We sell welding cells and their parts from a catalogue to small fabrication shops and integrators. They ask for a six-axis industrial robot arm for TIG and laser welding, delivered with its own floor stand, to run from the control cabinet that we already sell.

1. Reach: 1,500 mm from the turning axis to the wrist centre, with 6 kg at the tool flange. Allow 150 N there under hard braking.
2. It also carries a 5 kg wire feeder behind the wrist, on four M6 screws at 130 × 60 mm.
3. Speed: at least 130°/s on the three main axes, 200°/s on the next two and 320°/s at the flange.
4. Travel: at least 300° about the base and 120° of wrist bend either way.
5. Repeatability: ±0.05 mm.
6. Tool face to ISO 9409-1-40-4-M6.
7. The cabinet gives six three-phase outputs at 220 V, 24 V for brakes and 5 V for encoders. Its two cables end in 42-pole plugs, size 10B, 57 mm wide.
8. The arm must not sink when power fails, and must still know its position after being unplugged.
9. A slow overrun on any of the three main axes must do no damage.
10. Power and signal leads are covered against spatter. Grease stays inside.
11. A wrist can be changed in the cell without opening the base.
12. The arm alone weighs at most 175 kg, so that a shop crane can set it. It lifts off its stand, which puts the arm's foot 300 to 400 mm above the floor and fits within 700 mm square.
13. We expect to sell 300 a year, at a middle price: cost matters, but not before accuracy.

We have a general machine shop with milling, turning, gear cutting, sheet metal, welding, printing and painting. We buy from foundries, moulders, forges, extruders and the usual drive and bearing suppliers.

---

**What the load asks of each joint**

With the arm stretched level, the flange lies 620 + 821 = 1,441 mm from the shoulder, J2. The tool alone then asks 6 × 9.81 × 1.441 = 85 N m. Links and feeder bring the holding torque to about 406 N m, an estimate that rests on link masses still to be weighed. At the elbow, J3, the tool asks 6 × 9.81 × 0.821 = 48 N m. With the wrist bent square, it asks 6 × 9.81 × 0.122 = 7.2 N m of J4 or J5.

**A one-sided arm with its motors on the joints**

The skeleton is 180 mm from J1 out to J2, 620 mm of upper arm, 155 mm up to the forearm's line and 684 mm to the wrist centre. Reach is 180 + 620 + √(155² + 684²) = 1,501 mm.

A parallel link could drive the elbow from a motor at the shoulder. It would take 3 kg off the elbow, or 3 × 9.81 × 0.62 = 18 N m at J2, and would add a rod and its bearings. The motor stays on J3.

An upper arm with two sides would need a second bearing at each joint. The single side is twisted by what hangs beyond it, about 40 kg × 9.81 × 0.158 m = 62 N m, which a closed box carries easily.

A balancing spring at J2 is left out for simplicity. The thin margin there stays open: the links must be weighed before release, and if they ask over 412 N m, J2 needs the spring or a larger reducer.

**Six drives**

All motors turn at 3,000 rpm and have a holding brake and a 17-bit absolute encoder.

- J1: 1.2 kW through gears 22:81 and a 32.54:1 hollow cycloidal reducer, 119.8 overall; 380 N m rated, 1,150 peak. J1 lifts nothing, so this torque only accelerates.
- J2: 1.8 kW and 121:1; 412 rated, 1,029 peak, against 406 held. The motor could give 5.7 × 121 = 690 N m before losses, so the reducer sets the limit.
- J3: 750 W and 121:1; 167 rated, which leaves 119 after the tool for elbow, feeder, forearm and wrist; their moment isn't summed yet.
- J4: 200 W, belt 30:48 and 50:1; 35 rated.
- J5: 100 W, belt 24:24 and 80:1; 15 rated, about half of it for the tool.
- J6: 100 W and 50:1; 11 rated, which holds a 6 kg tool 187 mm off its axis.

The cycloidal reducers bring their own main bearings, and the strain wave units a crossed roller bearing. The support bearings at J1's large gear and on the wrist's free side have 0.5 mm of axial room, so that they never fight them.

**Leads through turning joints**

A loop outside J1 would hang in the spatter, so the reducer is hollow and its motor stands beside the axis. Six cables pass a fixed tube of 37 mm bore. Between their clips lie 343 mm of straight run and a quarter turn of R105, 508 mm in all. At ±165° they twist by 165 / 0.508 = 325°/m. This needs torsion cable rated ±360°/m; ordinary cable won't do.

From turret to elbow the leads run in a 28 mm conduit with a swivel gland, so J2 bends it without wringing it. J4's motor sits under its axis and drives by belt, which leaves the centre free for four leads.

J5's motor lies across the fork behind the joint. On the axis, outside the cheek, it would reach 52 + 6 + 104 = 162 mm from the middle; the covers now end at 91. Each of the two J6 leads crosses J5 as a clock spring in its own lane.

**Castings, tube and sheet**

At 300 a year a sand pattern pays, and a die for pieces this large hardly would. Turret, upper arm, elbow, forearm tube, wrist fork, wrist body and most covers are A356, with draft for the pull and 3 mm of stock on most machined faces. The base is cast iron, where weight costs no joint torque. The J1 motor housing is a separate casting, because the turret with it would outgrow our mill.

The forearm tube is 95 mm outside and 85 inside. Under an estimated 200 N m of braking it sees 200,000 / 30,200 = 7 MPa, so stiffness governs.

Shafts, trunnion and tool flange are turned from C45. The J1 gears are 42CrMo4, bought quenched and tempered and hobbed last, so no heat distorts the teeth. Most flat plates are laser cut. Lead guards with awkward shapes are printed in PA12 powder.

The stand is 80 × 3 mm square tube with a 12 mm top, faced, tapped and reamed after welding. J2's peak torque lifts one pair of feet with 1,029 / 0.485 = 2.1 kN, against 1.0 kN of dead weight, so the feet are anchored.

**Play and stops**

The J1 gears have 0.08 mm of backlash. At the flange that is 0.08 / 81 / 32.54 × 1,621 = 0.05 mm. J5's wave generator is pressed onto its shaft, since a slip fit with a flat would rattle at each reversal.

J1, J2 and J3 meet polyurethane buffers 1° beyond their software limits. J4 to J6 have software limits only.

**Bought parts**

These are mainly the motors, reducers, belts, pulleys, bearings, seals, buffers, glands, clips, connectors, locating pins and screws. A 3.6 V pack behind the connector plate keeps the encoders counting while the cabinet is unplugged.

**Assembly and service**

The turret goes onto the base with the J1 reducer inside, and its carrier is bolted from below. J1's motor, the J2 drive and the upper arm follow. Elbow and wrist are built on the bench. The J4 belt drive slides in from the rear as one cartridge on two pins. Harness and covers come last.

J4, J5 and J6 unplug under the elbow's rear cover, and J6 again under the right fork cover. A wrist therefore comes off without opening the base.

**Check against the brief**

1. Reach met: 1,501 mm. Payload to be tested: J2 holds an estimated 406 of 412 N m, a margin smaller than the doubt in the link masses. By that estimate the tool's centre may lie at most 6 / (6 × 9.81) = 0.10 m ahead of the flange. The 150 N of hard braking ask 150 × 0.122 = 18 of J5's 29 N m peak; for J2 and J3 the links' inertia must still be added. Under braking, J4's bearing sees about 200 of 260 N m allowed, but would see about 305 for a moment at the 412 N m that J3's reducer can take, which is over that limit. J3's drive therefore holds its peak to 300 N m, where the bearing sees about 305 × 300 / 412 = 222, at some cost in acceleration; to be tested, also in an emergency stop, where J3's brake acts and not its drive.
2. Feeder mounting met: 130 × 60 mm, M6. Its 5 kg is in J2's sum.
3. Speed met: 148, 148, 148, 222, 222 and 360°/s.
4. Travel met: 330° and ±135°.
5. Repeatability to be tested. J1's backlash alone can use 0.05 mm of the 0.10 mm band, and the sliding fit of the flats on J4's shaft adds to it when the wrist is bent. The reducers' lost motion has yet to be added from their data sheets.
6. Tool face met in its threads, pin hole, recess and rim. The flange is Ø72 over the reducer, and its front is stepped down to the standard's Ø50 h8 for 6 mm, so that tools can centre on the rim as well as in the recess.
7. Plugs met: the sockets stand 90 mm apart, which leaves 33 mm between plugs, and power takes 27 + 12 = 39 of 42 poles. Whether the outputs give J2's 18 A peak must be checked in the cabinet's data.
8. Position met: 5.2 Ah at 1 mA last 5,200 h unplugged, about seven months. Holding met at J2 only. J2's motor is bought with a brake for at least 6.7 N m, twice the 406 / 121 = 3.4 N m that it holds. J3's must hold 167 / 121 = 1.4 N m and, to spare J4's bearing, give at most 300 / 121 = 2.5; the orders for J3 to J6 state no brake torque yet.
9. Slow overrun met at J1, whose peak puts 1,150 / 0.197 × 28 / 1,534 = 107 of the 215 MPa at which S235 this thick yields in the stop's shank. J2 and J3 are still to be worked out, and all three to be proved. A blow at full speed bends the J1 stop, which is then replaced.
10. Leads are covered, but a spatter-proof grade for the plastic conduit isn't chosen yet. The earth lead from turret to upper arm runs outside the conduit, so it wears a 6 mm sleeve of silicone-coated glass fibre, which spatter can't burn through. J3's upper limit is 71°, because in the next 10° the conduit would bend to about R77, under its three diameters of 84 mm; its life is to be tested. O-rings and lip seals close the gearboxes of J1, J2 and J3, and J1's motor is bought with a shaft seal. J5 and J6 have them too, but their faces against the wrist body have no ring and are closed with flange sealant. J4's unit is bought sealed. Leakage is to be tested.
11. Wrist change met: J5 and J6 unplug in the elbow. Both are then zeroed anew, as their encoders lose the battery.
12. Arm about 150 kg, to be weighed. The stand is 332 mm high and 610 mm square over its feet: met.
13. The processes suit 300 a year; cost isn't worked out yet.

design.py (build123d, millimetres) builds the pieces and their assembly, and ends with product, the parts list, where each made piece names the folder of its shop programs. Its other words: bodies: what moves as one, the first standing still; joins: how the copies of a body hold; joints: a tree, each at 0 in the pose drawn; couples: gears, screws, belts and cables; cables: drawn only; order: each copy with the way it comes from, and how far; show: about six seconds of the product at work; stands: false if it is held, hung or bolted down; mounted: what a wall, door or bench holds; slack: loose by nature, but captive; yearly: how many are made in a year; spec: the ratings, loads, sizes and flows of such a product; drives: what moves each axis; tools: tool points with their payload. Part 1 of 6:

FILE: design.py
"""Six-axis welding arm, 1,500 mm reach and 6 kg payload, on its stand.

Each link has a frame of its own on its joint: x forward, y to the left, z up, with the
upper arm upright and the forearm level.
"""

import functools
import math
from dataclasses import dataclass

from build123d import *


# ------------------------------------------------------------------ skeleton
SHOULDER = (180, 522)  # J2, ahead of J1 and above the mounting face
UPPER_ARM = 620  # J2 to J3
ELBOW_UP = 155  # J3 to the line of J4
FOREARM = 684  # J3 to the wrist centre
FLANGE_X = 122  # wrist centre to the tool face
POSE = {"J1": 17, "J2": 20, "J3": 3, "J4": -16, "J5": 95, "J6": 0}
LIMITS = {"J1": (-165, 165), "J2": (-70, 135), "J3": (-89, 71), "J4": (-150, 150), "J5": (-135, 135), "J6": (-360, 360)}  # 10 more at J3 would bend the conduit to less than three diameters
OVERRUN = 1  # degrees past the limits of J1, J2 and J3 at which their buffers are met

# ------------------------------------------------------------------ workshop sizes
STOCK = 3  # machining stock on castings
DRAFT, DRAFTED_STOCK = 1.2, 5.5  # degrees; stock at the parting, on a face that stands in the pull
PRINT = 25  # a core runs this far past the face that it opens
LEAD = 0.5  # lead-in chamfer
BREAK = 0.35
FIT = 0.03  # a spigot's clearance in its bore
TIGHT, DOWEL_TIGHT, LINER_TIGHT, CUP_TIGHT = 0.006, 0.02, 0.08, 0.1  # interference of a bearing (k5), a dowel, the liner and a core plug
FLOAT = 0.5  # axial room for a support bearing, so that it never fights a reducer's own
COVER_WALL = 4
PITCH = {3: 0.5, 4: 0.7, 5: 0.8, 6: 1, 8: 1.25, 10: 1.5, 12: 1.75}
CLEAR = {3: 3.4, 4: 4.5, 5: 5.5, 6: 6.6, 8: 9, 10: 11, 12: 13.5}
PLUG_D, PLUG_PITCH, PLUG_L = 10, 1, 8  # grease plugs DIN 906
DRAIN_PLUG_D, DRAIN_PLUG_PITCH = 16, 1.5
GLAND_THREAD, GLAND_PITCH = 32, 1.5
ZERO_KEY, ZERO_L, ZERO_PIN = 6, 7, 4  # an axis is at zero when a gauge key lies in the notches of both its links; J5 takes a pin


# ------------------------------------------------------------------ bought drives
@dataclass(frozen=True)
class Servo:
    watts: int
    grams: int
    frame: float
    length: float
    flange: float
    pilot: float
    pcd: float
    screw: int
    shaft: float
    shaft_l: float
    extra: str = ""  # what else the order asks for


@dataclass(frozen=True)
class Cycloid:
    size: str
    ratio: float
    grams: int
    flange_d: float
    flange_t: float
    body_d: float
    spigot_l: float
    case_l: float
    out_d: float
    out_l: float
    pcd: float
    count: int
    screw: int
    out_pcd: float
    out_screw: int
    groups: int  # the output screws stand in groups of three
    spread: float


@dataclass(frozen=True)
class Buffer:
    """Polyurethane on a steel foot; it goes solid on the head of its screw."""

    d: float
    h: float
    foot: float
    screw: int
    screw_l: int


@dataclass(frozen=True)
class Clip:
    """A P-clip round leads, with its screw `reach` from their middle; rubber lines a steel one, for `run` along its leg and `arc` round its loop."""

    d: float
    reach: float
    width: float = 10
    t: float = 1.2
    bend: float = 1
    screw: int = 4
    liner: float = 0
    run: float = 0
    arc: float = 0

    @property
    def eye(self):
        return self.d / 2 + self.liner + self.t

    @property
    def legs(self):
        return 2 * self.t + 0.2


J1_MOTOR = Servo(1200, 5500, 110, 175, 12, 95, 130, 8, 19, 35, ", with shaft seal")
J2_MOTOR = Servo(1800, 6500, 110, 195, 12, 95, 130, 8, 19, 35, ", brake for at least 6.7 N m")
J3_MOTOR = Servo(750, 3000, 80, 148, 10, 70, 90, 6, 19, 35)
J4_MOTOR = Servo(200, 1300, 60, 118, 8, 50, 70, 5, 14, 30)
WRIST_MOTOR = Servo(100, 550, 40, 96, 5, 30, 46, 4, 8, 25)
J1_GEAR = Cycloid("50C", 32.54, 14600, 222, 20, 187, 20, 44, 160, 48, 208, 8, 8, 128, 10, 3, 20)  # ratios count from the case, on which each motor rides
J2_GEAR = Cycloid("40E", 121, 9300, 190, 24, 160, 24, 46, 128, 52, 175, 16, 8, 90, 12, 2, 32)
J3_GEAR = Cycloid("20E", 121, 4700, 145, 20, 124, 20, 40, 105, 45, 133, 16, 6, 70, 10, 2, 34)
J4_RATIO, J5_RATIO, J6_RATIO = 50, 80, 50
PLAY = 0.1  # between the parts of a bought unit
CORD, SQUEEZED = 2, 1.5  # O-rings, free and fitted
MOTOR_COLLAR = 4  # shaft collar, past the motor's flange
KEY_W, KEY_TOP = 6, 12.3  # DIN 6885 keyway in a 19 bore
INPUT_HUB, INPUT_L = 35, 66  # input gears of J2 and J3
INPUT_SEAL, TUBE_SEAL, J5_SEAL, J6_SEAL = (35, 52, 7), (40, 62, 7), (8, 14, 4), (20, 30, 7)
J5_INPUT_BEARING, J5_PILOT_BEARING = (8, 19, 6), (8, 16, 5)  # 698 and 688
BIG_BEARING, J4_BEARING, SMALL_BEARING, LINER_BEARING = (50, 65, 7), (35, 47, 7), (30, 42, 7), (20, 27, 4)
J4_UNIT_D, J4_UNIT_BODY, J4_UNIT_FLANGE, J4_UNIT_PCD = 110, 86, 8, 100
J4_OUT_D, J4_OUT_L, J4_OUT_PCD, J4_UNIT_BORE = 74, 22, 58, 29
WAVE_BODY, WAVE_OUT = 62, 44  # strain wave units of J5 and J6
J5_UNIT_D, J5_UNIT_FLANGE, J5_UNIT_PCD, J5_OUT_PCD = 80, 6, 71, 28
J5_UNIT_MOUTH, J5_UNIT_BORE, J5_HUB_Y = 30, 10, (44, 53)  # the flat unit is open to its wave generator
J6_UNIT_L, J6_OUT_L, J6_UNIT_PCD, J6_OUT_PCD = 20, 26, 55, 35
BELT_PITCH, BELT_W, BELT_BACK, BELT_LAND = 3, 9, 0.8, 0.38  # HTD 3M
J4_TEETH, J4_BELT_TEETH, J4_CENTRES = (30, 48), 92, 79
J5_TEETH, J5_BELT_TEETH, J5_CENTRES = (24, 24), 113, 133.5
PULLEY_HUB, PULLEY_FLANGE, PULLEY_FACE, PULLEY_GAP, FLAT = 7.5, 1.2, 10.3, 1.5, 0.5
SMALL_BUFFER, BIG_BUFFER = Buffer(30, 15, 3, 6, 12), Buffer(40, 25, 6, 8, 20)
FOOT_DOWEL, PLATE_DOWEL, TUBE_DOWEL = (8, 24), (6, 16), (5, 16)
CONDUIT_D, SADDLE_T, GLAND_D, GLAND_H, GLAND_BORE = 28, 1.2, 42, 45, 24
PIN_LAND = 1.5  # of a diamond pin
# Each clip is no wider than what lies in it: the six cables of J1 lie 26.6 across, the cores of eight leads fill 14, of four 8, and the two clock springs lie 7 wide
WAIST_CLIP, CONE_CLIP = Clip(26, 21, 12, 0.8, 1.5, 5, 1.5, 9.2, 304), Clip(14, 14.5, 12, 0.8, 1.5, 5, 1.5, 6.5, 292)
FOUR_CLIP, PAIR_CLIP, WRIST_LEAD, SPRING_LEAD = Clip(8, 12), Clip(6, 11), 4, 3.5
POWER_COUPLER, SIGNAL_COUPLER, COUPLER_PANEL = (10, 8.3), (13, 8.3), 2  # wire connectors of 3 mm pitch with 6 and 8 poles, and the wall that they snap into
COUPLER_REAR, COUPLER_MOUTH, COUPLER_END = -7, 10, 17

# ------------------------------------------------------------------ stand
STAND, STAND_H, STAND_X = 520, 332, -42  # side, height, its middle from J1
TUBE, TUBE_WALL, TUBE_R = 80, 3, 4.5
TOP_T, SHOE, SHOE_T = 12, 125, 8
RAIL_Z = (157, STAND_H - TOP_T - TUBE / 2)
ANCHOR_D, ANCHOR_EDGE = 13, 17
LEG_L, RAIL_L, LEG_AT = STAND_H - TOP_T - SHOE_T, STAND - 2 * TUBE, (STAND - TUBE) / 2
SHOE_AT = LEG_AT + (SHOE - TUBE) / 2  # flush with the leg's inner faces

# ------------------------------------------------------------------ base
FOOT, FOOT_R, FOOT_T, FOOT_WEB, FOOT_PAD = 410, 45, 30, 27, 100
FOOT_SPACING, FOOT_SEAT = (175, 135), 28.5
FOOT_DOWELS, FOOT_EDGE_PITCH, FOOT_EDGE_Z = [(-95, 194), (-95, -194)], 116, 12
DRUM_R, DRUM_H, BASE_WALL = 181, 265, 7
DECK_Z, DECK_T, DECK_BOSS_Z, DECK_BOSS_D = 200, 12, 180, 156
DECK_SPIGOT, DECK_SPIGOT_H, HOLD_PCD = 93, 3.5, 280
EARTH_X, WEEP_D, WEEP_Z = -72, 5, 201.5
DRAIN_ANGLE, DRAIN_R, DRAIN_STEP_R, DRAIN_Z, DRAIN_RIB = -60, 38.5, 100, 187, 26
BOX_W, BOX_LOW, BOX_TOP, BOX_WALL = 206, 23, 255, 5
BOX_X = -294
PLATE_X, PLATE_Z, PLATE, PLATE_T, BULKHEAD_T, BULKHEAD_WINDOW = -196, 114, (170, 154), 6, 12, (144, 138)
SOCKET_AT, SOCKET_CUT, SOCKET_PITCH = [(-45, 22), (45, 22)], (35, 60), (32, 83)  # Han 10B cut-outs, with room for the levers of two plugs 57 wide
BOARD, BOARD_T, BOARD_AT, BOARD_PITCH, STANDOFF = (60, 44), 1.6, (36, -45), (52, 36), 10
BOARD_INLET, BOARD_PIN = (-16, 14), 2.5  # first pin and pitch of a JST XH socket
BOARD_OUTLETS = [(9 * (k - 2.5), -9) for k in range(len(POSE))]  # one for each encoder
BATTERY, BATTERY_AT, BATTERY_PITCH = (52, 34, 18), (-34, -45), 60
EARTH_BAR, EARTH_BAR_AT, EARTH_BAR_PITCH, EARTH_WAYS, WAY_PITCH, WAY_H = (8, 76, 10), (0, 22), 66, 8, 7, 4
STOP_ENDS, STOP_PAD, STOP_Z = (-233, -184), 52, 257
STOP_X, STOP_H, STOP_SHANK, STOP_SHANK_L, STOP_SCREW_X = -202, 44, 25, 40, -224  # a blow at full speed bends the shank, and the block is changed
CABLE_TUBE_D, CABLE_TUBE_BORE, CABLE_TUBE_TOP = 40, 37, 330
CABLE_TUBE_FLANGE, CABLE_TUBE_FLANGE_T, CABLE_TUBE_PCD = 66, 6, 55
J1_GROMMET_D, J1_GROMMET_BORE, J1_GROMMET_SKIRT, J1_GROMMET_GRIP, J1_GROMMET_LIP = 45, 36, 39, 7, 4  # they are stretched over the tube's ends, and leave its bore to the cables
BRACKET_T, BRACKET_TOE, BRACKET_TOE_R, BRACKET_ROOT = 4, 44, 3, (-57, -32)  # one under and one over J1 carry a clip each
BRACKET_POINTS, BRACKET_TURN = [(37, -38.5), (37, -50.5)], 16  # the clips' screws face the connector plate's window and the gap beside the J1 encoder
BASE_CLIP_Z, TURRET_CLIP_Z, SWEEP_R = 34, 488, 105  # from the turret's clip the cables hang down the axis, and sweep out level to the base's

# ------------------------------------------------------------------ turret
DISC_R, DISC_LOW, DISC_TOP, DISC_T, TURRET_WALL = 177, 268, 318, 9, 7
SKIRT_R, GEAR_ROOM_R, GEAR_ROOM_TOP = 116, 88, 300
J1_SEAT = DECK_Z + J1_GEAR.out_l
MODULE, PINION_TEETH, WHEEL_TEETH, BACKLASH = 2, 22, 81, 0.04  # the backlash comes off each gear
J1_MOTOR_AT = (-MODULE * (PINION_TEETH + WHEEL_TEETH) / 2, 0)
WHEEL_Z, WHEEL_T, WHEEL_BORE, WHEEL_PILOT, WHEEL_PILOT_L, WHEEL_PCD = 282, 16, 43, 54, 4, 67
PINION_L, PINION_FACE, PINION_HUB, PINION_ROOM = 34, 20, 34, 54
END_PLATE_D, END_PLATE_T = 28, 5  # holds the pinion on its shaft
LUG_X, LUG_W, LUG_Z = 212, 40, (269, 301)
J1_ZERO, J1_PORT, J1_PORT_Z = 153, 140, 286  # angles of the zero notch and of the grease plug in the rim
THICK_DECK_X, RIB_T, RIB_ANGLES, PORT_RIB = 40, 14, (-62, -42, -22, 22, 42, 62), 20  # under the neck
BARREL_R, BARREL_LEFT, BARREL_RIGHT = 106, 135, -108
TAIL_AT, TAIL_R = (-68, -116), 38  # the barrel's tail, from J2
NECK_R, NECK_TOP = (171, 196), 440
NECK_X = SHOULDER[0] - BARREL_R
J2_SEAT, J2_FLOOR, J2_MOTOR_Y = -78, -53, -30
J2_COVER_H, J2_COVER_BEVEL, J2_COVER_INSET, J2_COVER_PCD = 45, 22, 27, 192
J2_COVER_ANGLES, J2_COVER_SEAT, NOTCH_D = (115, -5, 180), 10, 15
J2_CABLE_AT, J2_CABLE_D = (30, 416), 25
J2_PORTS, J2_PORT_PCD = (90, -20), 136
J2_REST, J2_REST_ANGLE = (-41, 448), 166  # where the arm's back meets its buffer

# J1 motor housing: a casting of its own, since the turret would outgrow the mill
HOUSING_R, HOUSING_REAR, HOUSING_FRONT, HOUSING_WALL = 95, -150, 71.5, 6
HOUSING_RIM_Z, HOUSING_SLOPE, HOUSING_LIP = 447, 23, 12
HOUSING_HEEL, HOUSING_TAIL_Z, HOUSING_REBATE, REBATE_X = -170, 375, 7, NECK_X - 9
POST_X, POST_W, POST_Y, POST_TOP, POST_FLARE = 7, 28, 177, 446, 6
FLARE_X, FLARE = (-135, 60), 10  # the left wall blends into the disc
JUNCTION_X, JUNCTION_Y, JUNCTION_TOP, JUNCTION_SLANT = (-50, 71), -150, 416, -145
GLAND_AT, GLAND_PLATE, GLAND_PLATE_T, GLAND_PLATE_PITCH = (12, 369), (108, 92), 6, (94, 78)
PLAQUE_AT, PLAQUE, PLAQUE_PITCH = (-82, 396), (74, 48), (52, 16)
LID_R, LID_REAR, LID_FRONT, LID_CORNER, LID_H, LID_CROWN, LID_LEAN = 89, -8, 232, 30, 52, 140, 10
LID_DOME, LID_SEAT, LID_SCREWS = 160, 10, [(-63, 55), (-63, -55), (200, 78), (200, -78)]
LID_NOTCHES = (135, -135, 90, -90)

# ------------------------------------------------------------------ upper arm
ARM_ROWS = [  # z, rear and front edge, rear and front edge of the ridge
    (0, -104, 70, -92, 10),
    (100, -130, 44, -110, -22),
    (200, -143, 20, -112, -36),
    (300, -145, 12, -110, -37),
    (400, -137, 17, -101, -28),
    (500, -120, 36, -86, -12),
    (620, -88, 72, -62, 20),
]
ARM_IN, ARM_PARTING, ARM_BEVEL, ARM_OUT, ARM_WALL = -118, -126, -176, -199, 9
LOW_HUB_R, LOW_HUB_IN, LOW_HUB_OUT, LOW_HUB_FLOOR, LOW_HUB_ROOM = 110, -111, -201, -150, 86
TOP_HUB_R, TOP_HUB_IN, TOP_HUB_OUT, TOP_HUB_FLOOR = 93, -103, -166, -139
SCOOP_START = 480  # the outer face falls away from here to the top hub's rim
SCOOP_ROWS = [(TOP_HUB_FLOOR, 66, (-4, 606), 56), (-150, 82, (-10, 590), 62), (-203, 87, (-32, 528), 58)]
SCOOP_RIM = (-30, 536), 66
SCOOP_RECESS, SCOOP_RECESS_H, HUB_BLEND = (84, 26), 2, 24
CLIP_PADS, CLIP_PAD, CLIP_PAD_Y = [(-72, 150), (-67, 375)], (76, 24), -209
CLIP_PITCH, SADDLE_OFF, ARM_EARTH_OFF, TURRET_EARTH_AT = 46, -6, 31, (92, -136)  # saddles and earth screw lie off their pads' middles
J2_DOG, J3_DOGS, DOG_Y, DOG_GAP = 80, (222, 288), -70, 4  # angles of the stop dogs' radial faces, their tips, and their gap to the hubs
CORE_PLUG_AT, CORE_PLUG_D, CORE_PLUG_H = (-59, 440), 32, 8  # close the holes that the core's upper prints leave
HUB_CAP_D, HUB_CAP_T, HUB_CAP_PCD, HUB_RING = 200, 4, 186, 48
J2_OUT_Y = J2_SEAT - J2_GEAR.out_l

# ------------------------------------------------------------------ elbow
ELBOW_R, ELBOW_LEFT, ELBOW_RIGHT, ELBOW_WALL = 91, 108, -100, 7
ELBOW_REAR, ELBOW_FRONT, ELBOW_W, ELBOW_LOW, ELBOW_TOP, ELBOW_BEVEL = -85, 140, 132, 102, 237, 12
ELBOW_NECK_W, TONGUE_Z, WEB = 90, 33, [(128, 110), (76, -45)]
RING_R, RING_BLEND = 66, 45
FEEDER_X, FEEDER_BAR, FEEDER_TOP, FEEDER_PITCH = (-42, 88), (16, 84), 245, 60
SIDE_BOSS_AT, SIDE_BOSS_D, SIDE_BOSS_Y, SIDE_BORE, SIDE_PCD, SIDE_BLEND = (10, ELBOW_UP), 102, -80, 60, 80, 8
CONE_D, CONE_TIP, CONE_H, CONE_RIM = 96, 56, 18, 7
J3_SEAT, J3_FLOOR, J3_MOTOR_Y = -78, -53, -37
J3_OUT_Y = J3_SEAT - J3_GEAR.out_l
J3_CAP_R, J3_CAP_FACE, J3_CAP_H, J3_CAP_BEVEL, J3_CAP_PCD = 88, 72, 32, 20, 162
J3_CAP_ANGLES, J3_CAP_SEAT = (0, 90, 180, 270), 8
J3_PORT, J3_PORT_PCD = 270, 104
ELBOW_TOP_HOLES = [(55, 15), (55, -15)]
REAR_COVER_T, REAR_BOSS_R, REAR_BOSS_TOP_R, REAR_BOSS_H = 15, 48, 36, 30
J4_SEAT, J4_WALL_X = 128, 112
J4_PLATE_X, J4_PLATE_T, J4_PLATE_W, J4_PLATE_Z, J4_RECESS_TOP = -51, 9, 104, (110, 187), 216
J4_MOTOR_Z, SLIDE = ELBOW_UP - J4_CENTRES, 1.5
J4_CABLE_Z, J4_CABLE_D, J4_CABLE_BORE = 117, 18, 16  # between the pulleys, so that the belt comes off over the J4 motor's leads
J4_SHAFT_X, J4_SHAFT_D, J4_SHAFT_BORE, J4_FLATS, J4_SOCKET = (-82, 100), 38, 24, 32, 12
LINER_D, LINER_BORE, LINER_REAR = 22, 17, -87
GUARD_WALL, GUARD_EAR = 2.5, 3  # sleeve and guard keep every lead off the J4 shaft, pulleys and belt
SLEEVE_BORE, SLEEVE_FRONT, SLEEVE_FLANGE, SLEEVE_PITCH = 48, 101, 54, 43
GUARD_R, GUARD_LOW, GUARD_POINTS = (29, 20), 108, [(-35, 138), (35, 138)]
GUARD_POST_X, GUARD_POST_Z = -97, 176  # its clip holds the wrist's leads where they turn into the liner
WINDOW_W, WINDOW_Z, COUPLER_Z, COUPLER_PITCH = 94, (188, 205), 196, 15  # the leads of J4, J5 and J6 unplug under the rear cover
PANEL_POINTS = [(-30, 211), (30, 211)]
CONE_SPIGOT, LEDGE_L, LEDGE_Y = 6, 18, -12.5  # the spigot runs on as a ledge for a clip

# ------------------------------------------------------------------ forearm and wrist
HUB_D, HUB_STEP_D, HUB_X, HUB_FLOOR = 128, 116, (142, 168, 180), 160
FOREARM_D, FOREARM_BORE, FOREARM_SPIGOT = 95, 85, 93
HUB_SPIGOT, HUB_SPIGOT_L, HUB_PCD, HUB_SCREWS = 88, 4, 106, 8  # the tube's outer flange on the hub
COLLAR_R, COLLAR_X, COLLAR_CONE, COLLAR_EDGE, COLLAR_RING = 57, (-245, -222), (-135, 40), 3, 12
SOCKET_L, END_WALL, END_BORE, END_SEAT, END_PCD, END_SCREWS = 6, 12, 48, 79, 66, 6  # its inner flange on a wall in the fork
FORK_TOP_HOLES = [(-195, 46), (-195, -46)]
LEAD_Z, FORK_CLIP_X, LEAD_CLIP_X = 15, -153, -56  # the leads' way along the right cheek, and its two clips
J5_ZERO_AT = (-45, 22)
CHEEK_Y, CHEEK_GAP, CHEEK_R, CHEEK_H, CHEEK_REAR, CROTCH_X = 58, 41, 56, 45, -214, -104
RECESS_Y, RECESS_R, RECESS_H, RECESS_REAR = 52, 44, 34, -186
WINDOW_X, WINDOW_H = (-180, -111), 22
FORK_COVER_Y, FORK_BOSS_Y, FORK_BOSS_R, FORK_BOSS_H, FORK_SLANT = 81, 91, 41, 32, (-135, 63)
FORK_REAR_SCREWS, FORK_FRONT_SCREWS = [(-201, 33), (-201, -33)], [(-85, 39), (-85, -39), (50, 0)]
J5_PLATE, J5_PLATE_T, J5_PLATE_PITCH = (56, 64), 4, (36, 53)
J5_OUT_Y, J5_PULLEY_Y = 37, 57.5
J5_COLLAR_D, J5_SHAFT_END, INPUT_CAP_T, INPUT_CAP_BOSS, INPUT_CAP_GROOVE = 12, 85, 3, 22, 2.5
J5_SEAT_D = J5_UNIT_BORE + 0.02  # p6 in the wave generator's H7 bore, so that J5 reverses without play
J5_SHIM, J5_END_PLAY = (13, 19), 0.1  # DIN 988 shims are picked at assembly to leave the J5 shaft this much at most
# Each J6 lead crosses J5 as a clock spring, in a lane of its own between a spool on the wrist and a hood on the fork
SPOOL_D, SPOOL_BORE, SPOOL_HUB, ARBOR_D, SPOOL_WALL, SPOOL_Y, LANE_W = 79, 19, 44, 30, 1.5, -62.2, 4.2
SPOOL_WINDOW, SPOOL_WINDOW_W = (300, 200), 10  # angles between which the leads pass into the arbor
HOOD_BORE, HOOD_D, HOOD_SLOT, HOOD_FOOT, HOOD_FOOT_Z, HOOD_SCREW_AT = J5_UNIT_D + 0.3, 85, (118, 160), 3, (-12, 32), (-68, -4)
HOOD_PANEL_X, HOOD_COUPLER_Y, HOOD_COUPLER_Z = -101, -66, (23, 6)  # the J6 leads unplug under the right fork cover
WRIST_W, WRIST_H, WRIST_R, WRIST_REAR, WRIST_SQUARE = 78, 84, 8, -52, 60
WRIST_ROOM, NOSE_X, NOSE_R, J6_MOTOR_X = (56, 70), 84, 36, 70
WRIST_CAP_T, WRIST_CAP_PITCH = 10, (66, 72)
TRUNNION_PILOT, TRUNNION_D, TRUNNION_T, TRUNNION_PCD, TRUNNION_BORE = 38, 58, 5, 48, 22
J5_BEARING_Y = 49
WRIST_LUG_X, WRIST_LUG, WRIST_LUG_AT = (-46, -34), (12, 8), (-7, 29.5)  # for the clip that holds the J6 leads in the wrist
FLANGE_D, FLANGE_SKIRT_X, FLANGE_SKIRT_BORE = 72, 88, 65
FLANGE_RING = 20  # O-ring between the closed flange and the J6 reducer
TOOL_PCD, TOOL_RIM, TOOL_RIM_H, TOOL_RECESS, TOOL_RECESS_H, TOOL_PIN = 40, 50, 6, 25, 6, 6  # ISO 9409-1-40-4-M6; the rim is turned to h8


# ------------------------------------------------------------------ features
AXES = {"X": ((1, 0, 0), (0, 1, 0), (0, 0, 1)), "Y": ((0, 1, 0), (1, 0, 0), (0, 0, 1)), "Z": ((0, 0, 1), (1, 0, 0), (0, 1, 0))}
CUT, COMMON = Mode.SUBTRACT, Mode.INTERSECT
POINT = 0.3  # a twist drill's point, in diameters


def tan(degrees):
    return math.tan(math.radians(degrees))


def on(way, level, at=(0, 0)):
    """The plane that faces `way` ("+Y") at that level; `at` is (y, z), (x, z) or (x, y)."""
    normal, u, v = map(Vector, AXES[way[1]])
    return Plane(normal * level + u * at[0] + v * at[1], x_dir=u, z_dir=normal if way[0] == "+" else -normal)


def mouths(way, level, points):
    return [on(way, level, at) for at in points]


def polar(d, angles, at=(0, 0)):
    return [(at[0] + d / 2 * math.cos(math.radians(a)), at[1] + d / 2 * math.sin(math.radians(a))) for a in angles]


def ring(d, count, at=(0, 0), start=None):
    """Points evenly spaced on a circle, half a step off its first axis."""
    start = 180 / count if start is None else start
    return polar(d, [start + 360 * k / count for k in range(count)], at)


def corners(size, at=(0, 0)):
    return [(at[0] + i * size[0] / 2, at[1] + j * size[1] / 2) for i, j in ((1, 1), (-1, 1), (-1, -1), (1, -1))]


def spoke(angle, at=(0, 0)):
    """Places a flat face with its first axis pointing outward at an angle."""
    return Pos(*at) * Rot(0, 0, angle)


def radial(axis, level, r, angle, at=(0, 0)):
    """A mouth that faces away from an axis."""
    origin = on("+" + axis, level, polar(2 * r, [angle], at)[0]).origin
    return Plane(origin, x_dir=AXES[axis][0], z_dir=origin - on("+" + axis, level, at).origin)


def output_points(gear, at=(0, 0)):
    first = 90 if gear.groups == 2 else 0
    return polar(gear.out_pcd, [first + 360 * g / gear.groups + k * gear.spread for g in range(gear.groups) for k in (-1, 0, 1)], at)


def outline(*points):
    """A flat face through corners (u, v), or (u, v, radius) where they are rounded."""
    with BuildSketch() as sketch:
        Polygon(*[p[:2] for p in points], align=None)
        for p in points:
            if len(p) == 3 and p[2]:
                fillet(sketch.vertices().sort_by_distance((p[0], p[1], 0))[0], p[2])
    return sketch.face()


def oblong(u0, u1, v0, v1, r=0):
    return outline((u0, v0, r), (u1, v0, r), (u1, v1, r), (u0, v1, r))


def panel(size, at=(0, 0), r=0):
    return outline(*[(*p, r) for p in corners(size, at)])


def disc(r, at=(0, 0)):
    return Face(Wire.make_circle(r, on("+Z", 0, at)))


def drop(a, ra, b, rb):
    """Two circles and the tangents between them."""
    line, spread = math.degrees(math.atan2(b[1] - a[1], b[0] - a[0])), math.degrees(math.acos((ra - rb) / math.dist(a, b)))
    first = polar(2 * ra, (line + spread, line + 180, line - spread), a)
    second = polar(2 * rb, (line - spread, line, line + spread), b)
    with BuildSketch() as sketch:
        with BuildLine():
            ThreePointArc(*first)
            Line(first[2], second[0])
            ThreePointArc(*second)
            Line(second[2], first[0])
        make_face()
    return sketch.face()


def keyhole(r, half, rear, corner, waist=0):
    """A circle about the origin with a bar that runs back to `rear`."""
    with BuildSketch() as sketch:
        add(oblong(rear, 0, -half, half, corner))
        Circle(r)
        if waist:
            fillet([v for v in sketch.vertices() if abs(math.hypot(v.X, v.Y) - r) < 0.01 and v.X < -1 and abs(v.Y) > 1], waist)
    return sketch.face()


def bullet(r, rear, front, corner):
    """A bar with a half round about `rear` and rounded corners at `front`."""
    with BuildSketch() as sketch:
        add(outline((rear, -r), (front, -r, corner), (front, r, corner), (rear, r)))
        add(disc(r, (rear, 0)))
    return sketch.face()


def prism(axis, start, end, face, draft=0, mode=Mode.ADD):
    """Extrudes a face along an axis from one level to another, narrowing by the draft."""
    plane, height = on(("-" if axis == "Y" else "+") + axis, start), (0, 0, abs(end - start))
    solid = Solid.extrude_taper(face, height, draft) if draft else Solid.extrude(face, height)
    forward = (end > start) != (axis == "Y")
    add(plane.location * (solid if (solid.center().Z > 0) == forward else solid.mirror(Plane.XY)), mode=mode)


def parted(axis, low, high, face, mode=Mode.ADD, parting=0):
    """A prism with draft to both sides of the parting."""
    with BuildPart() as halves:
        prism(axis, parting, high, face, DRAFT)
        prism(axis, parting, low, face, DRAFT)
    add(halves.part, mode=mode)


def turned(axis, profile, at=(0, 0), mode=Mode.ADD):
    """Revolves a closed profile of (radius, level) or (radius, level, corner radius) about an axis."""
    add(on("+" + axis, 0, at).location * Solid.revolve(Plane.XZ.location * outline(*profile), 360, Axis.Z), mode=mode)


def rod(axis, start, end, d, at=(0, 0), mode=Mode.ADD):
    prism(axis, start, end, disc(d / 2, at), mode=mode)


def hollowed(body, rooms):
    """A casting: the pattern's body, less the rooms that its cores leave."""
    add(body)
    add(rooms, mode=CUT)


def face_off(way, level, region=None):
    """Machines away what stands beyond a level."""
    prism(way[1], level, level + (40 if way[0] == "+" else -40), region or disc(1000), mode=CUT)


def steps(start, *lands, inside=False, lead=LEAD):
    """A turned contour of (radius, level) from lands (diameter, end), with its free corners chamfered."""
    side, points = -1 if inside else 1, []
    radii = [None, *(d / 2 for d, _ in lands), None]
    for k, (d, end) in enumerate(lands):
        for level, other, way in ((start, radii[k], 1), (end, radii[k + 2], -1)):
            edge = LEAD if other is None else min(lead, side * (d / 2 - other))
            points += [(d / 2 - side * edge, level), (d / 2, level + way * edge)][::way] if edge > 0 else [(d / 2, level)]
        start = end
    return [p for k, p in enumerate(points) if k == 0 or math.dist(p, points[k - 1]) > 1e-6]


@dataclass(frozen=True)
class Turning:
    """A turned piece's outer and inner contour."""

    axis: str
    outside: list
    inside: list

    @property
    def ends(self):
        return self.outside[0][1], self.outside[-1][1]


def lathe(piece):
    turned(piece.axis, piece.outside + piece.inside[::-1])


@dataclass(frozen=True)
class Bore:
    """A round seat, cut from its mouth; `above` is the stock that it also clears over the mouth."""

    mouth: Plane
    d: float
    depth: float
    lead: float = LEAD
    above: float = 0


@dataclass(frozen=True)
class Holes:
    """Like holes: plain, reamed or tapped (`pitch`), through or blind, under a spot face (`seat`: diameter, height) or a countersink."""

    mouths: list
    d: float
    depth: float
    pitch: float = 0
    blind: bool = False
    seat: tuple = ()
    sink: float = 0
    reamed: bool = False

    @property
    def drill(self):
        return round(self.d - self.pitch, 2)

    @property
    def drilled(self):
        return self.depth + 2.5 * self.pitch


def tapped(where, size, depth, blind=True):
    return Holes(where, size, depth, PITCH[size], blind)


def clearance(where, size, depth, seat=()):
    return Holes(where, CLEAR[size], depth, seat=seat)


def countersunk(where, size, depth, seat=()):
    return Holes(where, CLEAR[size], depth, seat=seat, sink=2.24 * size)


def plug_hole(mouth, depth):
    return Holes([mouth], PLUG_D, depth, PLUG_PITCH)


def grease_way(where, depth, d=PLUG_D - PLUG_PITCH):
    """A cross drilling, which runs on past the well that it meets at that depth."""
    return Holes(where, d, depth + 5, blind=True)


def grease_port(where, depth, d=PLUG_D, pitch=PLUG_PITCH):
    """A way from outside, and the thread of its plug."""
    return grease_way(where, depth, d - pitch), Holes(where, d, PLUG_L + 2, pitch)


def grease_well(where, depth):
    """Leads from a reducer's room into the way that lies at that depth."""
    return Holes(where, PLUG_D - 3, depth - 1, blind=True)


def dowel_holes(where, dowel, depth, tight=0):
    return Holes(where, dowel[0] - tight, depth, reamed=True)


@dataclass(frozen=True)
class Groove:
    """What an end mill clears between two points, from its open end inward."""

    axis: str
    ends: list
    d: float
    top: float
    floor: float


def zero_notch(way, level, r, angle, at=(0, 0)):
    """A notch in the rim of a face, down to the radius r."""
    ends = [polar(2 * r + k * ZERO_KEY, [angle], at)[0] for k in (5, 1)]
    return Groove(way[1], ends, ZERO_KEY, level, level - ZERO_L * (1 if way[0] == "+" else -1))


@dataclass(frozen=True)
class Stop:
    """A buffer whose striking face has its middle at (x, z) and y, and runs outward at an angle; its lug stands to the left (side 1) or right (-1)."""

    buffer: Buffer
    at: tuple
    y: float
    angle: float
    side: int

    def place(self, out, under):
        """The point that lies `out` along the seat and `under` it."""
        return polar(2 * self.side * (self.buffer.h + under), [self.angle + 90], polar(2 * out, [self.angle], self.at)[0])[0]

    def lug(self, root, *back):
        """The lug as cast: along the seat from `root` inside its middle, and round the corners `back`."""
        return outline(self.place(-root, -DRAFTED_STOCK), self.place(self.buffer.d / 2 + 4, -DRAFTED_STOCK), *back)

    @property
    def seat(self):
        r, cutter = self.buffer.d / 2, 12
        return Groove("Y", [self.place(out, -cutter / 2) for out in (r + cutter, -r)], cutter, self.y - r - STOCK, self.y + r + 1)

    @property
    def thread(self):
        x, z = self.place(0, 0)
        return buffer_threads([Plane((x, self.y, z), x_dir=(0, 1, 0), z_dir=(self.at[0] - x, 0, self.at[1] - z))], self.buffer)


def buffer_threads(where, buffer):
    return tapped(where, buffer.screw, buffer.screw_l - buffer.foot + 2)


def dog_stop(buffer, hub_r, face, angle, side, at=(0, 0)):
    """The stop that a dog meets at an angle, just outside a hub and flush with a barrel's face."""
    return Stop(buffer, polar(2 * (hub_r + DOG_GAP) + buffer.d, [angle], at)[0], face + buffer.d / 2, angle, side)


def groove(*cuts):
    for cut in cuts:
        prism(cut.axis, cut.floor, cut.top, drop(cut.ends[0], cut.d / 2, cut.ends[1], cut.d / 2), mode=CUT)


def bore(*seats):
    for seat in seats:
        r = seat.d / 2
        rim = [(r + seat.lead, seat.above)] * bool(seat.above) + [(r + seat.lead, 0)] + [(r, -seat.lead)] * bool(seat.lead)
        with BuildPart() as cutter:
            turned("Z", [(0, seat.above), *rim, *[(r, -seat.depth)] * bool(seat.depth), (0, -seat.depth)])
        add(seat.mouth.location * cutter.part, mode=CUT)


def drill(*patterns):
    for holes in patterns:
        r, core = holes.d / 2, holes.drill / 2
        top = [(0, holes.seat[1]), (holes.seat[0] / 2, holes.seat[1]), (holes.seat[0] / 2, 0)] if holes.seat else [(0, 0)]
        mouth = [(holes.sink / 2, 0), (r, r - holes.sink / 2)] if holes.sink else [(r, 0)]
        tip = [(core, -holes.depth), (core, -holes.drilled)] * bool(holes.pitch) + [(0, -holes.drilled - POINT * holes.drill)]
        profile = top + mouth + [(r, -holes.depth)] + (tip if holes.blind else [(0, -holes.depth)])
        with BuildPart() as cutter:
            turned("Z", list(dict.fromkeys(profile)))
        add([m.location * cutter.part for m in holes.mouths], mode=CUT)


def gear_outline(module, teeth, backlash=0):
    """Involute teeth of 20 degrees, the first on +x."""
    pitch = module * teeth / 2
    base, tip, root = pitch * math.cos(math.radians(20)), pitch + module, pitch - 1.25 * module

    def involute(r):
        angle = math.acos(min(base / r, 1))
        return math.degrees(math.tan(angle) - angle)

    half = 90 / teeth - math.degrees(backlash / pitch / 2) + involute(pitch)
    low = max(base, root)
    flank = [(r, half - involute(r)) for r in (low, (low + tip) / 2, tip)]
    edges = []
    for k in range(teeth):
        at = lambda r, angle: Vector(*polar(2 * r, [360 * k / teeth + angle])[0])
        foot = flank[0][1]
        if low > root:
            edges += [Edge.make_line(at(root, s * foot), at(low, s * foot)) for s in (-1, 1)]
        edges += [Edge.make_three_point_arc(*[at(r, s * a) for r, a in flank]) for s in (-1, 1)]
        edges.append(Edge.make_three_point_arc(at(tip, -flank[2][1]), at(tip, 0), at(tip, flank[2][1])))
        edges.append(Edge.make_three_point_arc(at(root, foot), at(root, 180 / teeth), at(root, 360 / teeth - foot)))
    return Face(Wire.combine(edges)[0])


# ------------------------------------------------------------------ stand
FOOT_POINTS = corners([2 * s for s in FOOT_SPACING]) + corners([2 * s for s in FOOT_SPACING[::-1]])
# The top is faced, tapped and reamed after welding; where a hole runs out into a rail or a leg, that is left undrawn
TOP_THREADS = tapped(mouths("+Z", TOP_T, [(x - STAND_X, y) for x, y in FOOT_POINTS]), 12, TOP_T, blind=False)
TOP_DOWEL_HOLES = dowel_holes(mouths("+Z", TOP_T, [(-x - STAND_X, -y) for x, y in FOOT_DOWELS]), FOOT_DOWEL, TOP_T, DOWEL_TIGHT)
ANCHORS = Holes(mouths("+Z", SHOE_T, [p for p in corners([SHOE - 2 * ANCHOR_EDGE] * 2) if max(p) > 0]), ANCHOR_D, SHOE_T)


def square_tube(length):
    with BuildPart() as tube:
        with BuildSketch():
            RectangleRounded(TUBE, TUBE, TUBE_R)
            RectangleRounded(TUBE - 2 * TUBE_WALL, TUBE - 2 * TUBE_WALL, TUBE_R - TUBE_WALL, mode=CUT)
        extrude(amount=length / 2, both=True)
    return tube.part


def make_stand_leg():
    return square_tube(LEG_L)


def make_stand_rail():
    return square_tube(RAIL_L)


def make_stand_top():
    with BuildPart() as top:
        prism("Z", 0, TOP_T, panel((STAND, STAND), r=TUBE_R))
        drill(TOP_THREADS, TOP_DOWEL_HOLES)
    return top.part


def make_stand_foot():
    with BuildPart() as shoe:
        prism("Z", 0, SHOE_T, panel((SHOE, SHOE), r=2))
        drill(ANCHORS)
    return shoe.part


# ------------------------------------------------------------------ base
def drum_radius(z):
    return DRUM_R - (z - FOOT_T) * tan(DRAFT)


PLATE_POINTS = [(y, z) for y in (-79, 79) for z in (-60, 0, 60)]
FOOT_HOLES = clearance(mouths("+Z", FOOT_SEAT, FOOT_POINTS), 12, FOOT_SEAT, seat=(20, 2))
FOOT_DOWEL_HOLES = dowel_holes(mouths("-Z", 0, FOOT_DOWELS), FOOT_DOWEL, FOOT_WEB)
FOOT_EDGE_THREADS = tapped(mouths("+Y", FOOT / 2, polar(FOOT_EDGE_PITCH, (0, 180), (0, FOOT_EDGE_Z))), 6, 10)  # for the cell's earth straps
HOLD_HOLES = Holes(mouths("-Z", DECK_Z - 2 - DECK_T, ring(HOLD_PCD, 4)), PLUG_D, DECK_T, PLUG_PITCH)  # hold the casting on the mill, then are plugged
WEEP_HOLE = Holes([on("+X", DRUM_R - 3, (0, WEEP_Z))], WEEP_D, BASE_WALL + 8)  # lets water out of the reducer's well
DECK_UNDERSIDE = Bore(on("-Z", DECK_BOSS_Z), DECK_BOSS_D + 4, 0, 0, STOCK + 1)
TUBE_RING_SEAT = Bore(on("-Z", DECK_BOSS_Z), CABLE_TUBE_D + 3 * CORD, SQUEEZED, 0)
DECK_BORE = Bore(on("-Z", DECK_BOSS_Z + SQUEEZED), CABLE_TUBE_D, DECK_Z + DECK_SPIGOT_H - DECK_BOSS_Z - SQUEEZED)
CARRIER_HOLES = clearance(mouths("-Z", DECK_BOSS_Z, output_points(J1_GEAR)), J1_GEAR.out_screw, DECK_Z - DECK_BOSS_Z)
CABLE_TUBE_THREADS = tapped(mouths("-Z", DECK_BOSS_Z, ring(CABLE_TUBE_PCD, 4)), 5, 12)
DRAIN_MOUTH, DRAIN_PLUG = grease_port([radial("Z", DRAIN_Z, drum_radius(DECK_BOSS_Z - 2), DRAIN_ANGLE)], drum_radius(DRAIN_Z) - DRAIN_STEP_R, DRAIN_PLUG_D, DRAIN_PLUG_PITCH)

DRAIN_WAY = grease_way([radial("Z", DRAIN_Z, DRAIN_STEP_R, DRAIN_ANGLE)], DRAIN_STEP_R - DRAIN_R)  # drains J1 along a rib, out through the drum's wall
DRAIN_WELL = grease_well(mouths("+Z", DECK_Z + DECK_SPIGOT_H, polar(2 * DRAIN_R, [DRAIN_ANGLE])), DECK_Z + DECK_SPIGOT_H - DRAIN_Z)
EARTH_THREAD = tapped(mouths("-Z", DECK_BOSS_Z, [(EARTH_X, 0)]), 5, 10)
BASE_BRACKET_THREADS = tapped([on("-Z", DECK_BOSS_Z, tuple(Vector(x, -y).rotate(Axis.Z, BRACKET_TURN))) for x, y in BRACKET_POINTS], 5, 10)
STOP_SEAT = Bore(on("+Z", STOP_Z, (STOP_X, 0)), STOP_SHANK, STOP_SHANK_L + 1)
STOP_THREAD = tapped([on("+Z", STOP_Z, (STOP_SCREW_X, 0))], 6, 14)
BASE_ZERO = zero_notch("+Z", DRUM_H, DISC_R - 4, J1_ZERO)
PLATE_THREADS = tapped(mouths("-X", PLATE_X, [(y, PLATE_Z + z) for y, z in PLATE_POINTS]), 4, BULKHEAD_T, blind=False)


@functools.cache
def base_body():
    top, deck, half = DRUM_H + STOCK, DECK_Z - 2, BOX_W / 2
    with BuildPart() as box:
        flare = [(-165, half, 60), (-118, half + 26), (-90, half + 26)]
        prism("Z", BOX_LOW, BOX_TOP, outline((BOX_X - 20, half), *flare, *[(x, -y, *r) for x, y, *r in flare[::-1]], (BOX_X - 20, -half)), DRAFT)
        fillet([e for e in box.edges().group_by(Axis.Z)[-1] if abs(e.center().Y) > 50 and e.center().X < -120], 8)
        face_off("-X", BOX_X)
        prism("Z", BOX_TOP - 5, STOP_Z + 2, oblong(STOP_ENDS[0] - 4, -165, -STOP_PAD / 2, STOP_PAD / 2, 6), 5)  # pad of the stop block
    with BuildPart() as body:
        prism("Z", -STOCK, FOOT_T, panel((FOOT, FOOT), r=FOOT_R), DRAFT)
        for size in ((2 * FOOT, FOOT - 2 * FOOT_PAD), (FOOT - 2 * FOOT_PAD, 2 * FOOT)):  # the corner pads stand proud
            prism("Z", FOOT_WEB, FOOT_T, panel(size), mode=CUT)
        root = FOOT_WEB + 0.5
        turned("Z", [(0, 20), (DRUM_R + 13, 20), (DRUM_R + 13, root), (drum_radius(root), root, 12), (drum_radius(top), top), (0, top)])
        add(box.part)
        well = drum_radius(top) - BASE_WALL  # the J1 reducer stands in a well
        pad = [(J1_GEAR.out_d / 2 + 8, deck), (J1_GEAR.out_d / 2 + 4, DECK_Z + STOCK), (DECK_SPIGOT / 2 + 5, DECK_Z + STOCK), (DECK_SPIGOT / 2 + 4, DECK_Z + DECK_SPIGOT_H + STOCK), (0, DECK_Z + DECK_SPIGOT_H + STOCK)]
        turned("Z", [(0, top), (well, top), (well - 1.6, deck, 6), *pad], mode=CUT)
    return body.part


@functools.cache
def base_room():
    """The inside of the drum and of the hood that shields the sockets, with a bulkhead between them."""
    under, low, top = DECK_Z - 2 - DECK_T, BOX_LOW + BOX_WALL, BOX_TOP - BOX_WALL
    wide, narrow = [BOX_W / 2 - BOX_WALL - (z - BOX_LOW) * tan(DRAFT) for z in (low, top)]
    with BuildPart() as box:
        prism("X", BOX_X - PRINT, -120, outline((-wide, low, 4), (wide, low, 4), (narrow, top, 4), (-narrow, top, 4)))
        turned("Z", [(0, 0), (drum_radius(0), 0), (drum_radius(DRUM_H), DRUM_H), (0, DRUM_H)], mode=CUT)
        prism("X", PLATE_X + 2, 0, oblong(-BOX_W, BOX_W, 0, DECK_Z - 2), mode=CUT)
        prism("X", PLATE_X - STOCK, 0, panel(PLATE, (0, PLATE_Z), 12), mode=CUT)
        prism("Z", DECK_Z - 4, BOX_TOP, oblong(STOP_ENDS[0], -160, -STOP_SHANK, STOP_SHANK, 12), mode=CUT)  # the stop block's boss stands on the bulkhead
        prism("X", PLATE_X - 10, -120, panel(BULKHEAD_WINDOW, (0, PLATE_Z), 10))
        prism("X", PLATE_X + BULKHEAD_T, -120, oblong(2 - narrow, narrow - 2, low + 4, under - 1, 8))
    with BuildPart() as room:
        widest, boss = drum_radius(-STOCK) - BASE_WALL, DECK_BOSS_Z - STOCK
        turned("Z", [(0, -PRINT), (widest - 2, -PRINT), (widest, -STOCK), (drum_radius(under) - BASE_WALL, under, 8), (DECK_BOSS_D / 2 + 6, under), (DECK_BOSS_D / 2 - 2, boss), (0, boss)])
        prism("Z", DECK_BOSS_Z - STOCK - 0.5, DECK_Z, spoke(DRAIN_ANGLE) * oblong(DECK_BOSS_D / 2 - 6, DRUM_R, -DRAIN_RIB / 2, DRAIN_RIB / 2), mode=CUT)
        add(box.part)
    return room.part


def plate_seat():
    return panel((PLATE[0] + 2, PLATE[1] + 2), (0, PLATE_Z), 12)


def make_base():
    with BuildPart() as base:
        hollowed(base_body(), base_room())
        face_off("-Z", 0)
        face_off("+Z", DRUM_H)
        prism("X", PLATE_X - STOCK - 1, PLATE_X, plate_seat(), mode=CUT)
        face_off("+Z", STOP_Z, oblong(STOP_ENDS[0] - 6, STOP_ENDS[1] + 3, -STOP_PAD / 2, STOP_PAD / 2))
        spigot, tip = (DECK_SPIGOT - FIT) / 2, DECK_Z + DECK_SPIGOT_H
        turned("Z", [(0, tip), (spigot - LEAD, tip), (spigot, tip - LEAD), (spigot, DECK_Z), (J1_GEAR.out_d / 2 + 10, DECK_Z), (J1_GEAR.out_d / 2 + 10, tip + 5), (0, tip + 5)], mode=CUT)
        bore(DECK_UNDERSIDE, TUBE_RING_SEAT, DECK_BORE, STOP_SEAT)
        groove(BASE_ZERO)
        drill(FOOT_HOLES, FOOT_DOWEL_HOLES, FOOT_EDGE_THREADS, HOLD_HOLES, WEEP_HOLE, CARRIER_HOLES, CABLE_TUBE_THREADS)
        drill(DRAIN_WELL, DRAIN_MOUTH, DRAIN_WAY, DRAIN_PLUG, EARTH_THREAD, BASE_BRACKET_THREADS, STOP_THREAD, PLATE_THREADS)
    return base.part


PLATE_HOLES = clearance(mouths("+Z", PLATE_T, PLATE_POINTS), 4, PLATE_T)
SOCKET_THREADS = tapped(mouths("+Z", PLATE_T, [p for at in SOCKET_AT for p in corners(SOCKET_PITCH, at)]), 4, PLATE_T, blind=False)
BATTERY_POINTS = polar(BATTERY_PITCH, (0, 180))
INNER_THREADS = tapped(mouths("-Z", 0, corners(BOARD_PITCH, BOARD_AT) + polar(BATTERY_PITCH, (0, 180), BATTERY_AT)), 3, PLATE_T, blind=False)
EARTH_BAR_THREADS = tapped(mouths("-Z", 0, polar(EARTH_BAR_PITCH, (90, 270), EARTH_BAR_AT)), 4, PLATE_T, blind=False)


def make_connector_plate():
    with BuildPart() as plate:
        prism("Z", 0, PLATE_T, panel(PLATE, r=12))
        for at in SOCKET_AT:
            prism("Z", 0, PLATE_T, panel(SOCKET_CUT, at, 3), mode=CUT)
        drill(PLATE_HOLES, SOCKET_THREADS, INNER_THREADS, EARTH_BAR_THREADS)
    return plate.part


BOARD_HOLES = Holes(mouths("+Z", BOARD_T, corners(BOARD_PITCH)), 3.2, BOARD_T)


def make_battery_board():
    with BuildPart() as board:
        prism("Z", 0, BOARD_T, panel(BOARD))
        drill(BOARD_HOLES)
    return board.part


# The block is a wedge, so that the turret's lug meets a buffer squarely at either end of J1
STOP_ANGLE, STOP_FLANK = 180 - LIMITS["J1"][1] - OVERRUN, LUG_W / 2 + SMALL_BUFFER.h
STOP_HOLE = clearance([on("+Z", STOP_H - 16, (STOP_SCREW_X - STOP_X, 0))], 6, STOP_H - 16, seat=(11, 16))
J1_BUFFER_AT = (SMALL_BUFFER.d / 2 - LUG_X, sum(LUG_Z) / 2 - STOP_Z)
J1_BUFFER_THREADS = buffer_threads([Plane(Pos(-STOP_X, 0) * spoke(-s * STOP_ANGLE) * on(way, -s * STOP_FLANK, J1_BUFFER_AT).location) for way, s in (("+Y", 1), ("-Y", -1))], SMALL_BUFFER)


def stop_outline():
    flank = [(x - STOP_X, -x * tan(STOP_ANGLE) - STOP_FLANK / math.cos(math.radians(STOP_ANGLE)), 1) for x in STOP_ENDS]
    return outline(*flank, *[(x, -y, r) for x, y, r in flank[::-1]])


def make_stop_block():
    with BuildPart() as block:
        prism("Z", 0, STOP_H, stop_outline())
        rod("Z", -STOP_SHANK_L, 0, STOP_SHANK - FIT)
        chamfer(block.faces().sort_by(Axis.Z)[0].edges(), LEAD)
        drill(STOP_HOLE, J1_BUFFER_THREADS)
    return block.part


CABLE_TUBE_L, CABLE_TUBE_NOSE = CABLE_TUBE_TOP - DECK_BOSS_Z, -CABLE_TUBE_FLANGE_T - J1_GROMMET_GRIP
CABLE_TUBE = Turning(
    "Z",
    steps(CABLE_TUBE_NOSE, (CABLE_TUBE_D - FIT, -CABLE_TUBE_FLANGE_T), (CABLE_TUBE_FLANGE, 0), (CABLE_TUBE_D - FIT, CABLE_TUBE_L)),
    steps(CABLE_TUBE_NOSE, (CABLE_TUBE_BORE, CABLE_TUBE_L), inside=True),
)
CABLE_TUBE_HOLES = clearance(mouths("-Z", -CABLE_TUBE_FLANGE_T, ring(CABLE_TUBE_PCD, 4)), 5, CABLE_TUBE_FLANGE_T)


def make_cable_tube():
    with BuildPart() as tube:
        lathe(CABLE_TUBE)
        drill(CABLE_TUBE_HOLES)
    return tube.part


BRACKET_X, BRACKET_BEND = WAIST_CLIP.eye, BRACKET_T
BRACKET_HOLES = clearance(mouths("+Z", BRACKET_T, BRACKET_POINTS), 5, BRACKET_T)
BASE_CLIP_AT, TURRET_CLIP_AT = (-SWEEP_R - WAIST_CLIP.width / 2, DECK_BOSS_Z - BASE_CLIP_Z), (0, TURRET_CLIP_Z - DISC_TOP)
BASE_CLIP_THREAD = tapped([on("-X", BRACKET_X, (BASE_CLIP_AT[0], BASE_CLIP_AT[1] - WAIST_CLIP.reach))], WAIST_CLIP.screw, BRACKET_T, blind=False)
TURRET_CLIP_THREAD = tapped([on("-X", BRACKET_X, (-WAIST_CLIP.reach, TURRET_CLIP_AT[1]))], WAIST_CLIP.screw, BRACKET_T, blind=False)
FLAG_HALF, FLAG_TIP = WAIST_CLIP.width / 2 + 2, 4  # the upright's end, to each side of its clip and past the clip's middle


def base_flag():
    """The corners (y, z, radius) of the upright, which leans outward inside the cables' sweep."""
    (outer, inner), (y, z) = BRACKET_ROOT, BASE_CLIP_AT
    return [(outer, 24, 5), (y - FLAG_HALF, z - 34, 10), (y - FLAG_HALF, z + FLAG_TIP, 2), (y + FLAG_HALF, z + FLAG_TIP, 2), (y + FLAG_HALF, z - 16, 5), (inner, 36, 10)]


def turret_flag():
    """The corners (y, z, radius) of the upright, which stands beside the cables and reaches over to the axis."""
    (outer, inner), z = BRACKET_ROOT, TURRET_CLIP_AT[1]
    return [(outer, z + FLAG_HALF, 10), (FLAG_TIP, z + FLAG_HALF, 2), (FLAG_TIP, z - FLAG_HALF, 2), (inner, z - 24, 5)]


def harness_bracket(flag, thread):
    back, top = BRACKET_X + BRACKET_T, max(z for _, z, _ in flag)
    with BuildPart() as bracket:
        prism("Y", -top, top, outline((BRACKET_TOE, 0), (BRACKET_X, 0, BRACKET_BEND + BRACKET_T), (BRACKET_X, top), (back, top), (back, BRACKET_T, BRACKET_BEND), (BRACKET_TOE, BRACKET_T)))
        prism("X", 0, BRACKET_TOE, outline((BRACKET_ROOT[0], 0), *flag, (BRACKET_ROOT[1], 0)), mode=COMMON)
        fillet(bracket.faces().sort_by(Axis.X)[-1].edges().filter_by(Axis.Z), BRACKET_TOE_R)
        drill(BRACKET_HOLES, thread)
    return bracket.part


def make_base_bracket():
    return harness_bracket(base_flag(), BASE_CLIP_THREAD)


def make_turret_bracket():
    return harness_bracket(turret_flag(), TURRET_CLIP_THREAD)


# ------------------------------------------------------------------ turret
WHEEL_SHOULDER = GEAR_ROOM_TOP - WHEEL_Z
WHEEL_L, WHEEL_JOURNAL = WHEEL_SHOULDER + BIG_BEARING[2], BIG_BEARING[0] + TIGHT
WHEEL_HOLES = countersunk(mouths("+Z", WHEEL_T, ring(WHEEL_PCD, 6)), 5, WHEEL_T)


def wheel_blank(grinding=0):
    outside = steps(0, (MODULE * (WHEEL_TEETH + 2), WHEEL_T), (BIG_BEARING[0] + 4, WHEEL_SHOULDER), (WHEEL_JOURNAL + 2 * grinding, WHEEL_L))
    return Turning("Z", outside, steps(0, (WHEEL_PILOT - 2 * grinding, WHEEL_PILOT_L), (WHEEL_BORE, WHEEL_L), inside=True))


def pinion_blank(grinding=0):
    outside = steps(0, (PINION_HUB, PINION_L - PINION_FACE), (MODULE * (PINION_TEETH + 2), PINION_L))
    return Turning("Z", outside, steps(0, (J1_MOTOR.shaft - 2 * grinding, PINION_L), inside=True))


def make_centre_gear():
    with BuildPart() as wheel:
        prism("Z", 0, WHEEL_L, gear_outline(MODULE, WHEEL_TEETH, BACKLASH))
        blank = wheel_blank()
        turned("Z", [(r + 0.01 * (r > 60), z) for r, z in blank.outside] + blank.inside[::-1], mode=COMMON)
        drill(WHEEL_HOLES)
    return wheel.part


def make_pinion():
    with BuildPart() as pinion:
        prism("Z", 0, PINION_L, gear_outline(MODULE, PINION_TEETH, BACKLASH))
        blank = pinion_blank()
        turned("Z", [(r + 0.01 * (r > 20), z) for r, z in blank.outside] + blank.inside[::-1], mode=COMMON)
        prism("Z", 0, PINION_L, oblong(0, KEY_TOP, -KEY_W / 2, KEY_W / 2), mode=CUT)
    return pinion.part


END_PLATE = Turning("Z", steps(0, (END_PLATE_D, END_PLATE_T)), [(CLEAR[5] / 2, 0), (CLEAR[5] / 2, END_PLATE_T)])


def make_pinion_end_plate():
    with BuildPart() as plate:
        lathe(END_PLATE)
    return plate.part


def motor_seat(way, level, at, motor, floor):
    """Pilot, seal bore and way for the input gear, in a wall between a motor and its reducer."""
    inward = -1 if way[0] == "+" else 1
    seal = level + inward * MOTOR_COLLAR
    return [Bore(on(way, level, at), motor.pilot, MOTOR_COLLAR), Bore(on(way, seal, at), INPUT_SEAL[1], INPUT_SEAL[2] + 0.5), Bore(on(way, seal, at), INPUT_HUB + 9, abs(floor - seal), 0)]


def barrel_outline(inset=0, at=SHOULDER):
    return drop(at, BARREL_R - inset, (at[0] + TAIL_AT[0], at[1] + TAIL_AT[1]), TAIL_R - inset)


HOUSING_POINTS = [(-120, 76), (-120, -76), (POST_X, 145), (POST_X, -140)]
J2_COVER_POINTS = polar(J2_COVER_PCD, J2_COVER_ANGLES)
DISC_FACES = [  # behind the neck, and to its right and left
    oblong(-DISC_R - 2, NECK_X - 8, -DISC_R - 2, DISC_R + 2), oblong(0, 130, -DISC_R - 2, BARREL_RIGHT - 14), oblong(0, 130, BARREL_LEFT + 13, DISC_R + 2),
]
J1_CASE_BORE = Bore(on("-Z", J1_SEAT), J1_GEAR.body_d, J1_GEAR.spigot_l + 1, 1)
J1_CASE_THREADS = tapped(mouths("-Z", J1_SEAT, ring(J1_GEAR.pcd, J1_GEAR.count)), J1_GEAR.screw, 22)
J1_BEARING_BORE = Bore(on("-Z", GEAR_ROOM_TOP), BIG_BEARING[1], BIG_BEARING[2] + FLOAT)
J1_TUBE_WAY = Bore(on("-Z", GEAR_ROOM_TOP), TUBE_SEAL[1] - 5, DISC_TOP - GEAR_ROOM_TOP, 0)
J1_SEAL_BORE = Bore(on("+Z", DISC_TOP), TUBE_SEAL[1], TUBE_SEAL[2] + 0.5)
J1_PILOT = Bore(on("+Z", DISC_TOP, J1_MOTOR_AT), J1_MOTOR.pilot, MOTOR_COLLAR)
J1_PINION_ROOM = Bore(on("+Z", DISC_TOP, J1_MOTOR_AT), PINION_ROOM, 52, 0)
J1_MOTOR_THREADS = tapped(mouths("+Z", DISC_TOP, ring(J1_MOTOR.pcd, 4, J1_MOTOR_AT)), J1_MOTOR.screw, DISC_TOP - GEAR_ROOM_TOP, blind=False)  # through the deck
HOUSING_HOLES = clearance(mouths("-Z", DISC_TOP - DISC_T + 1, HOUSING_POINTS), 8, DISC_T - 1, seat=(16, 3))
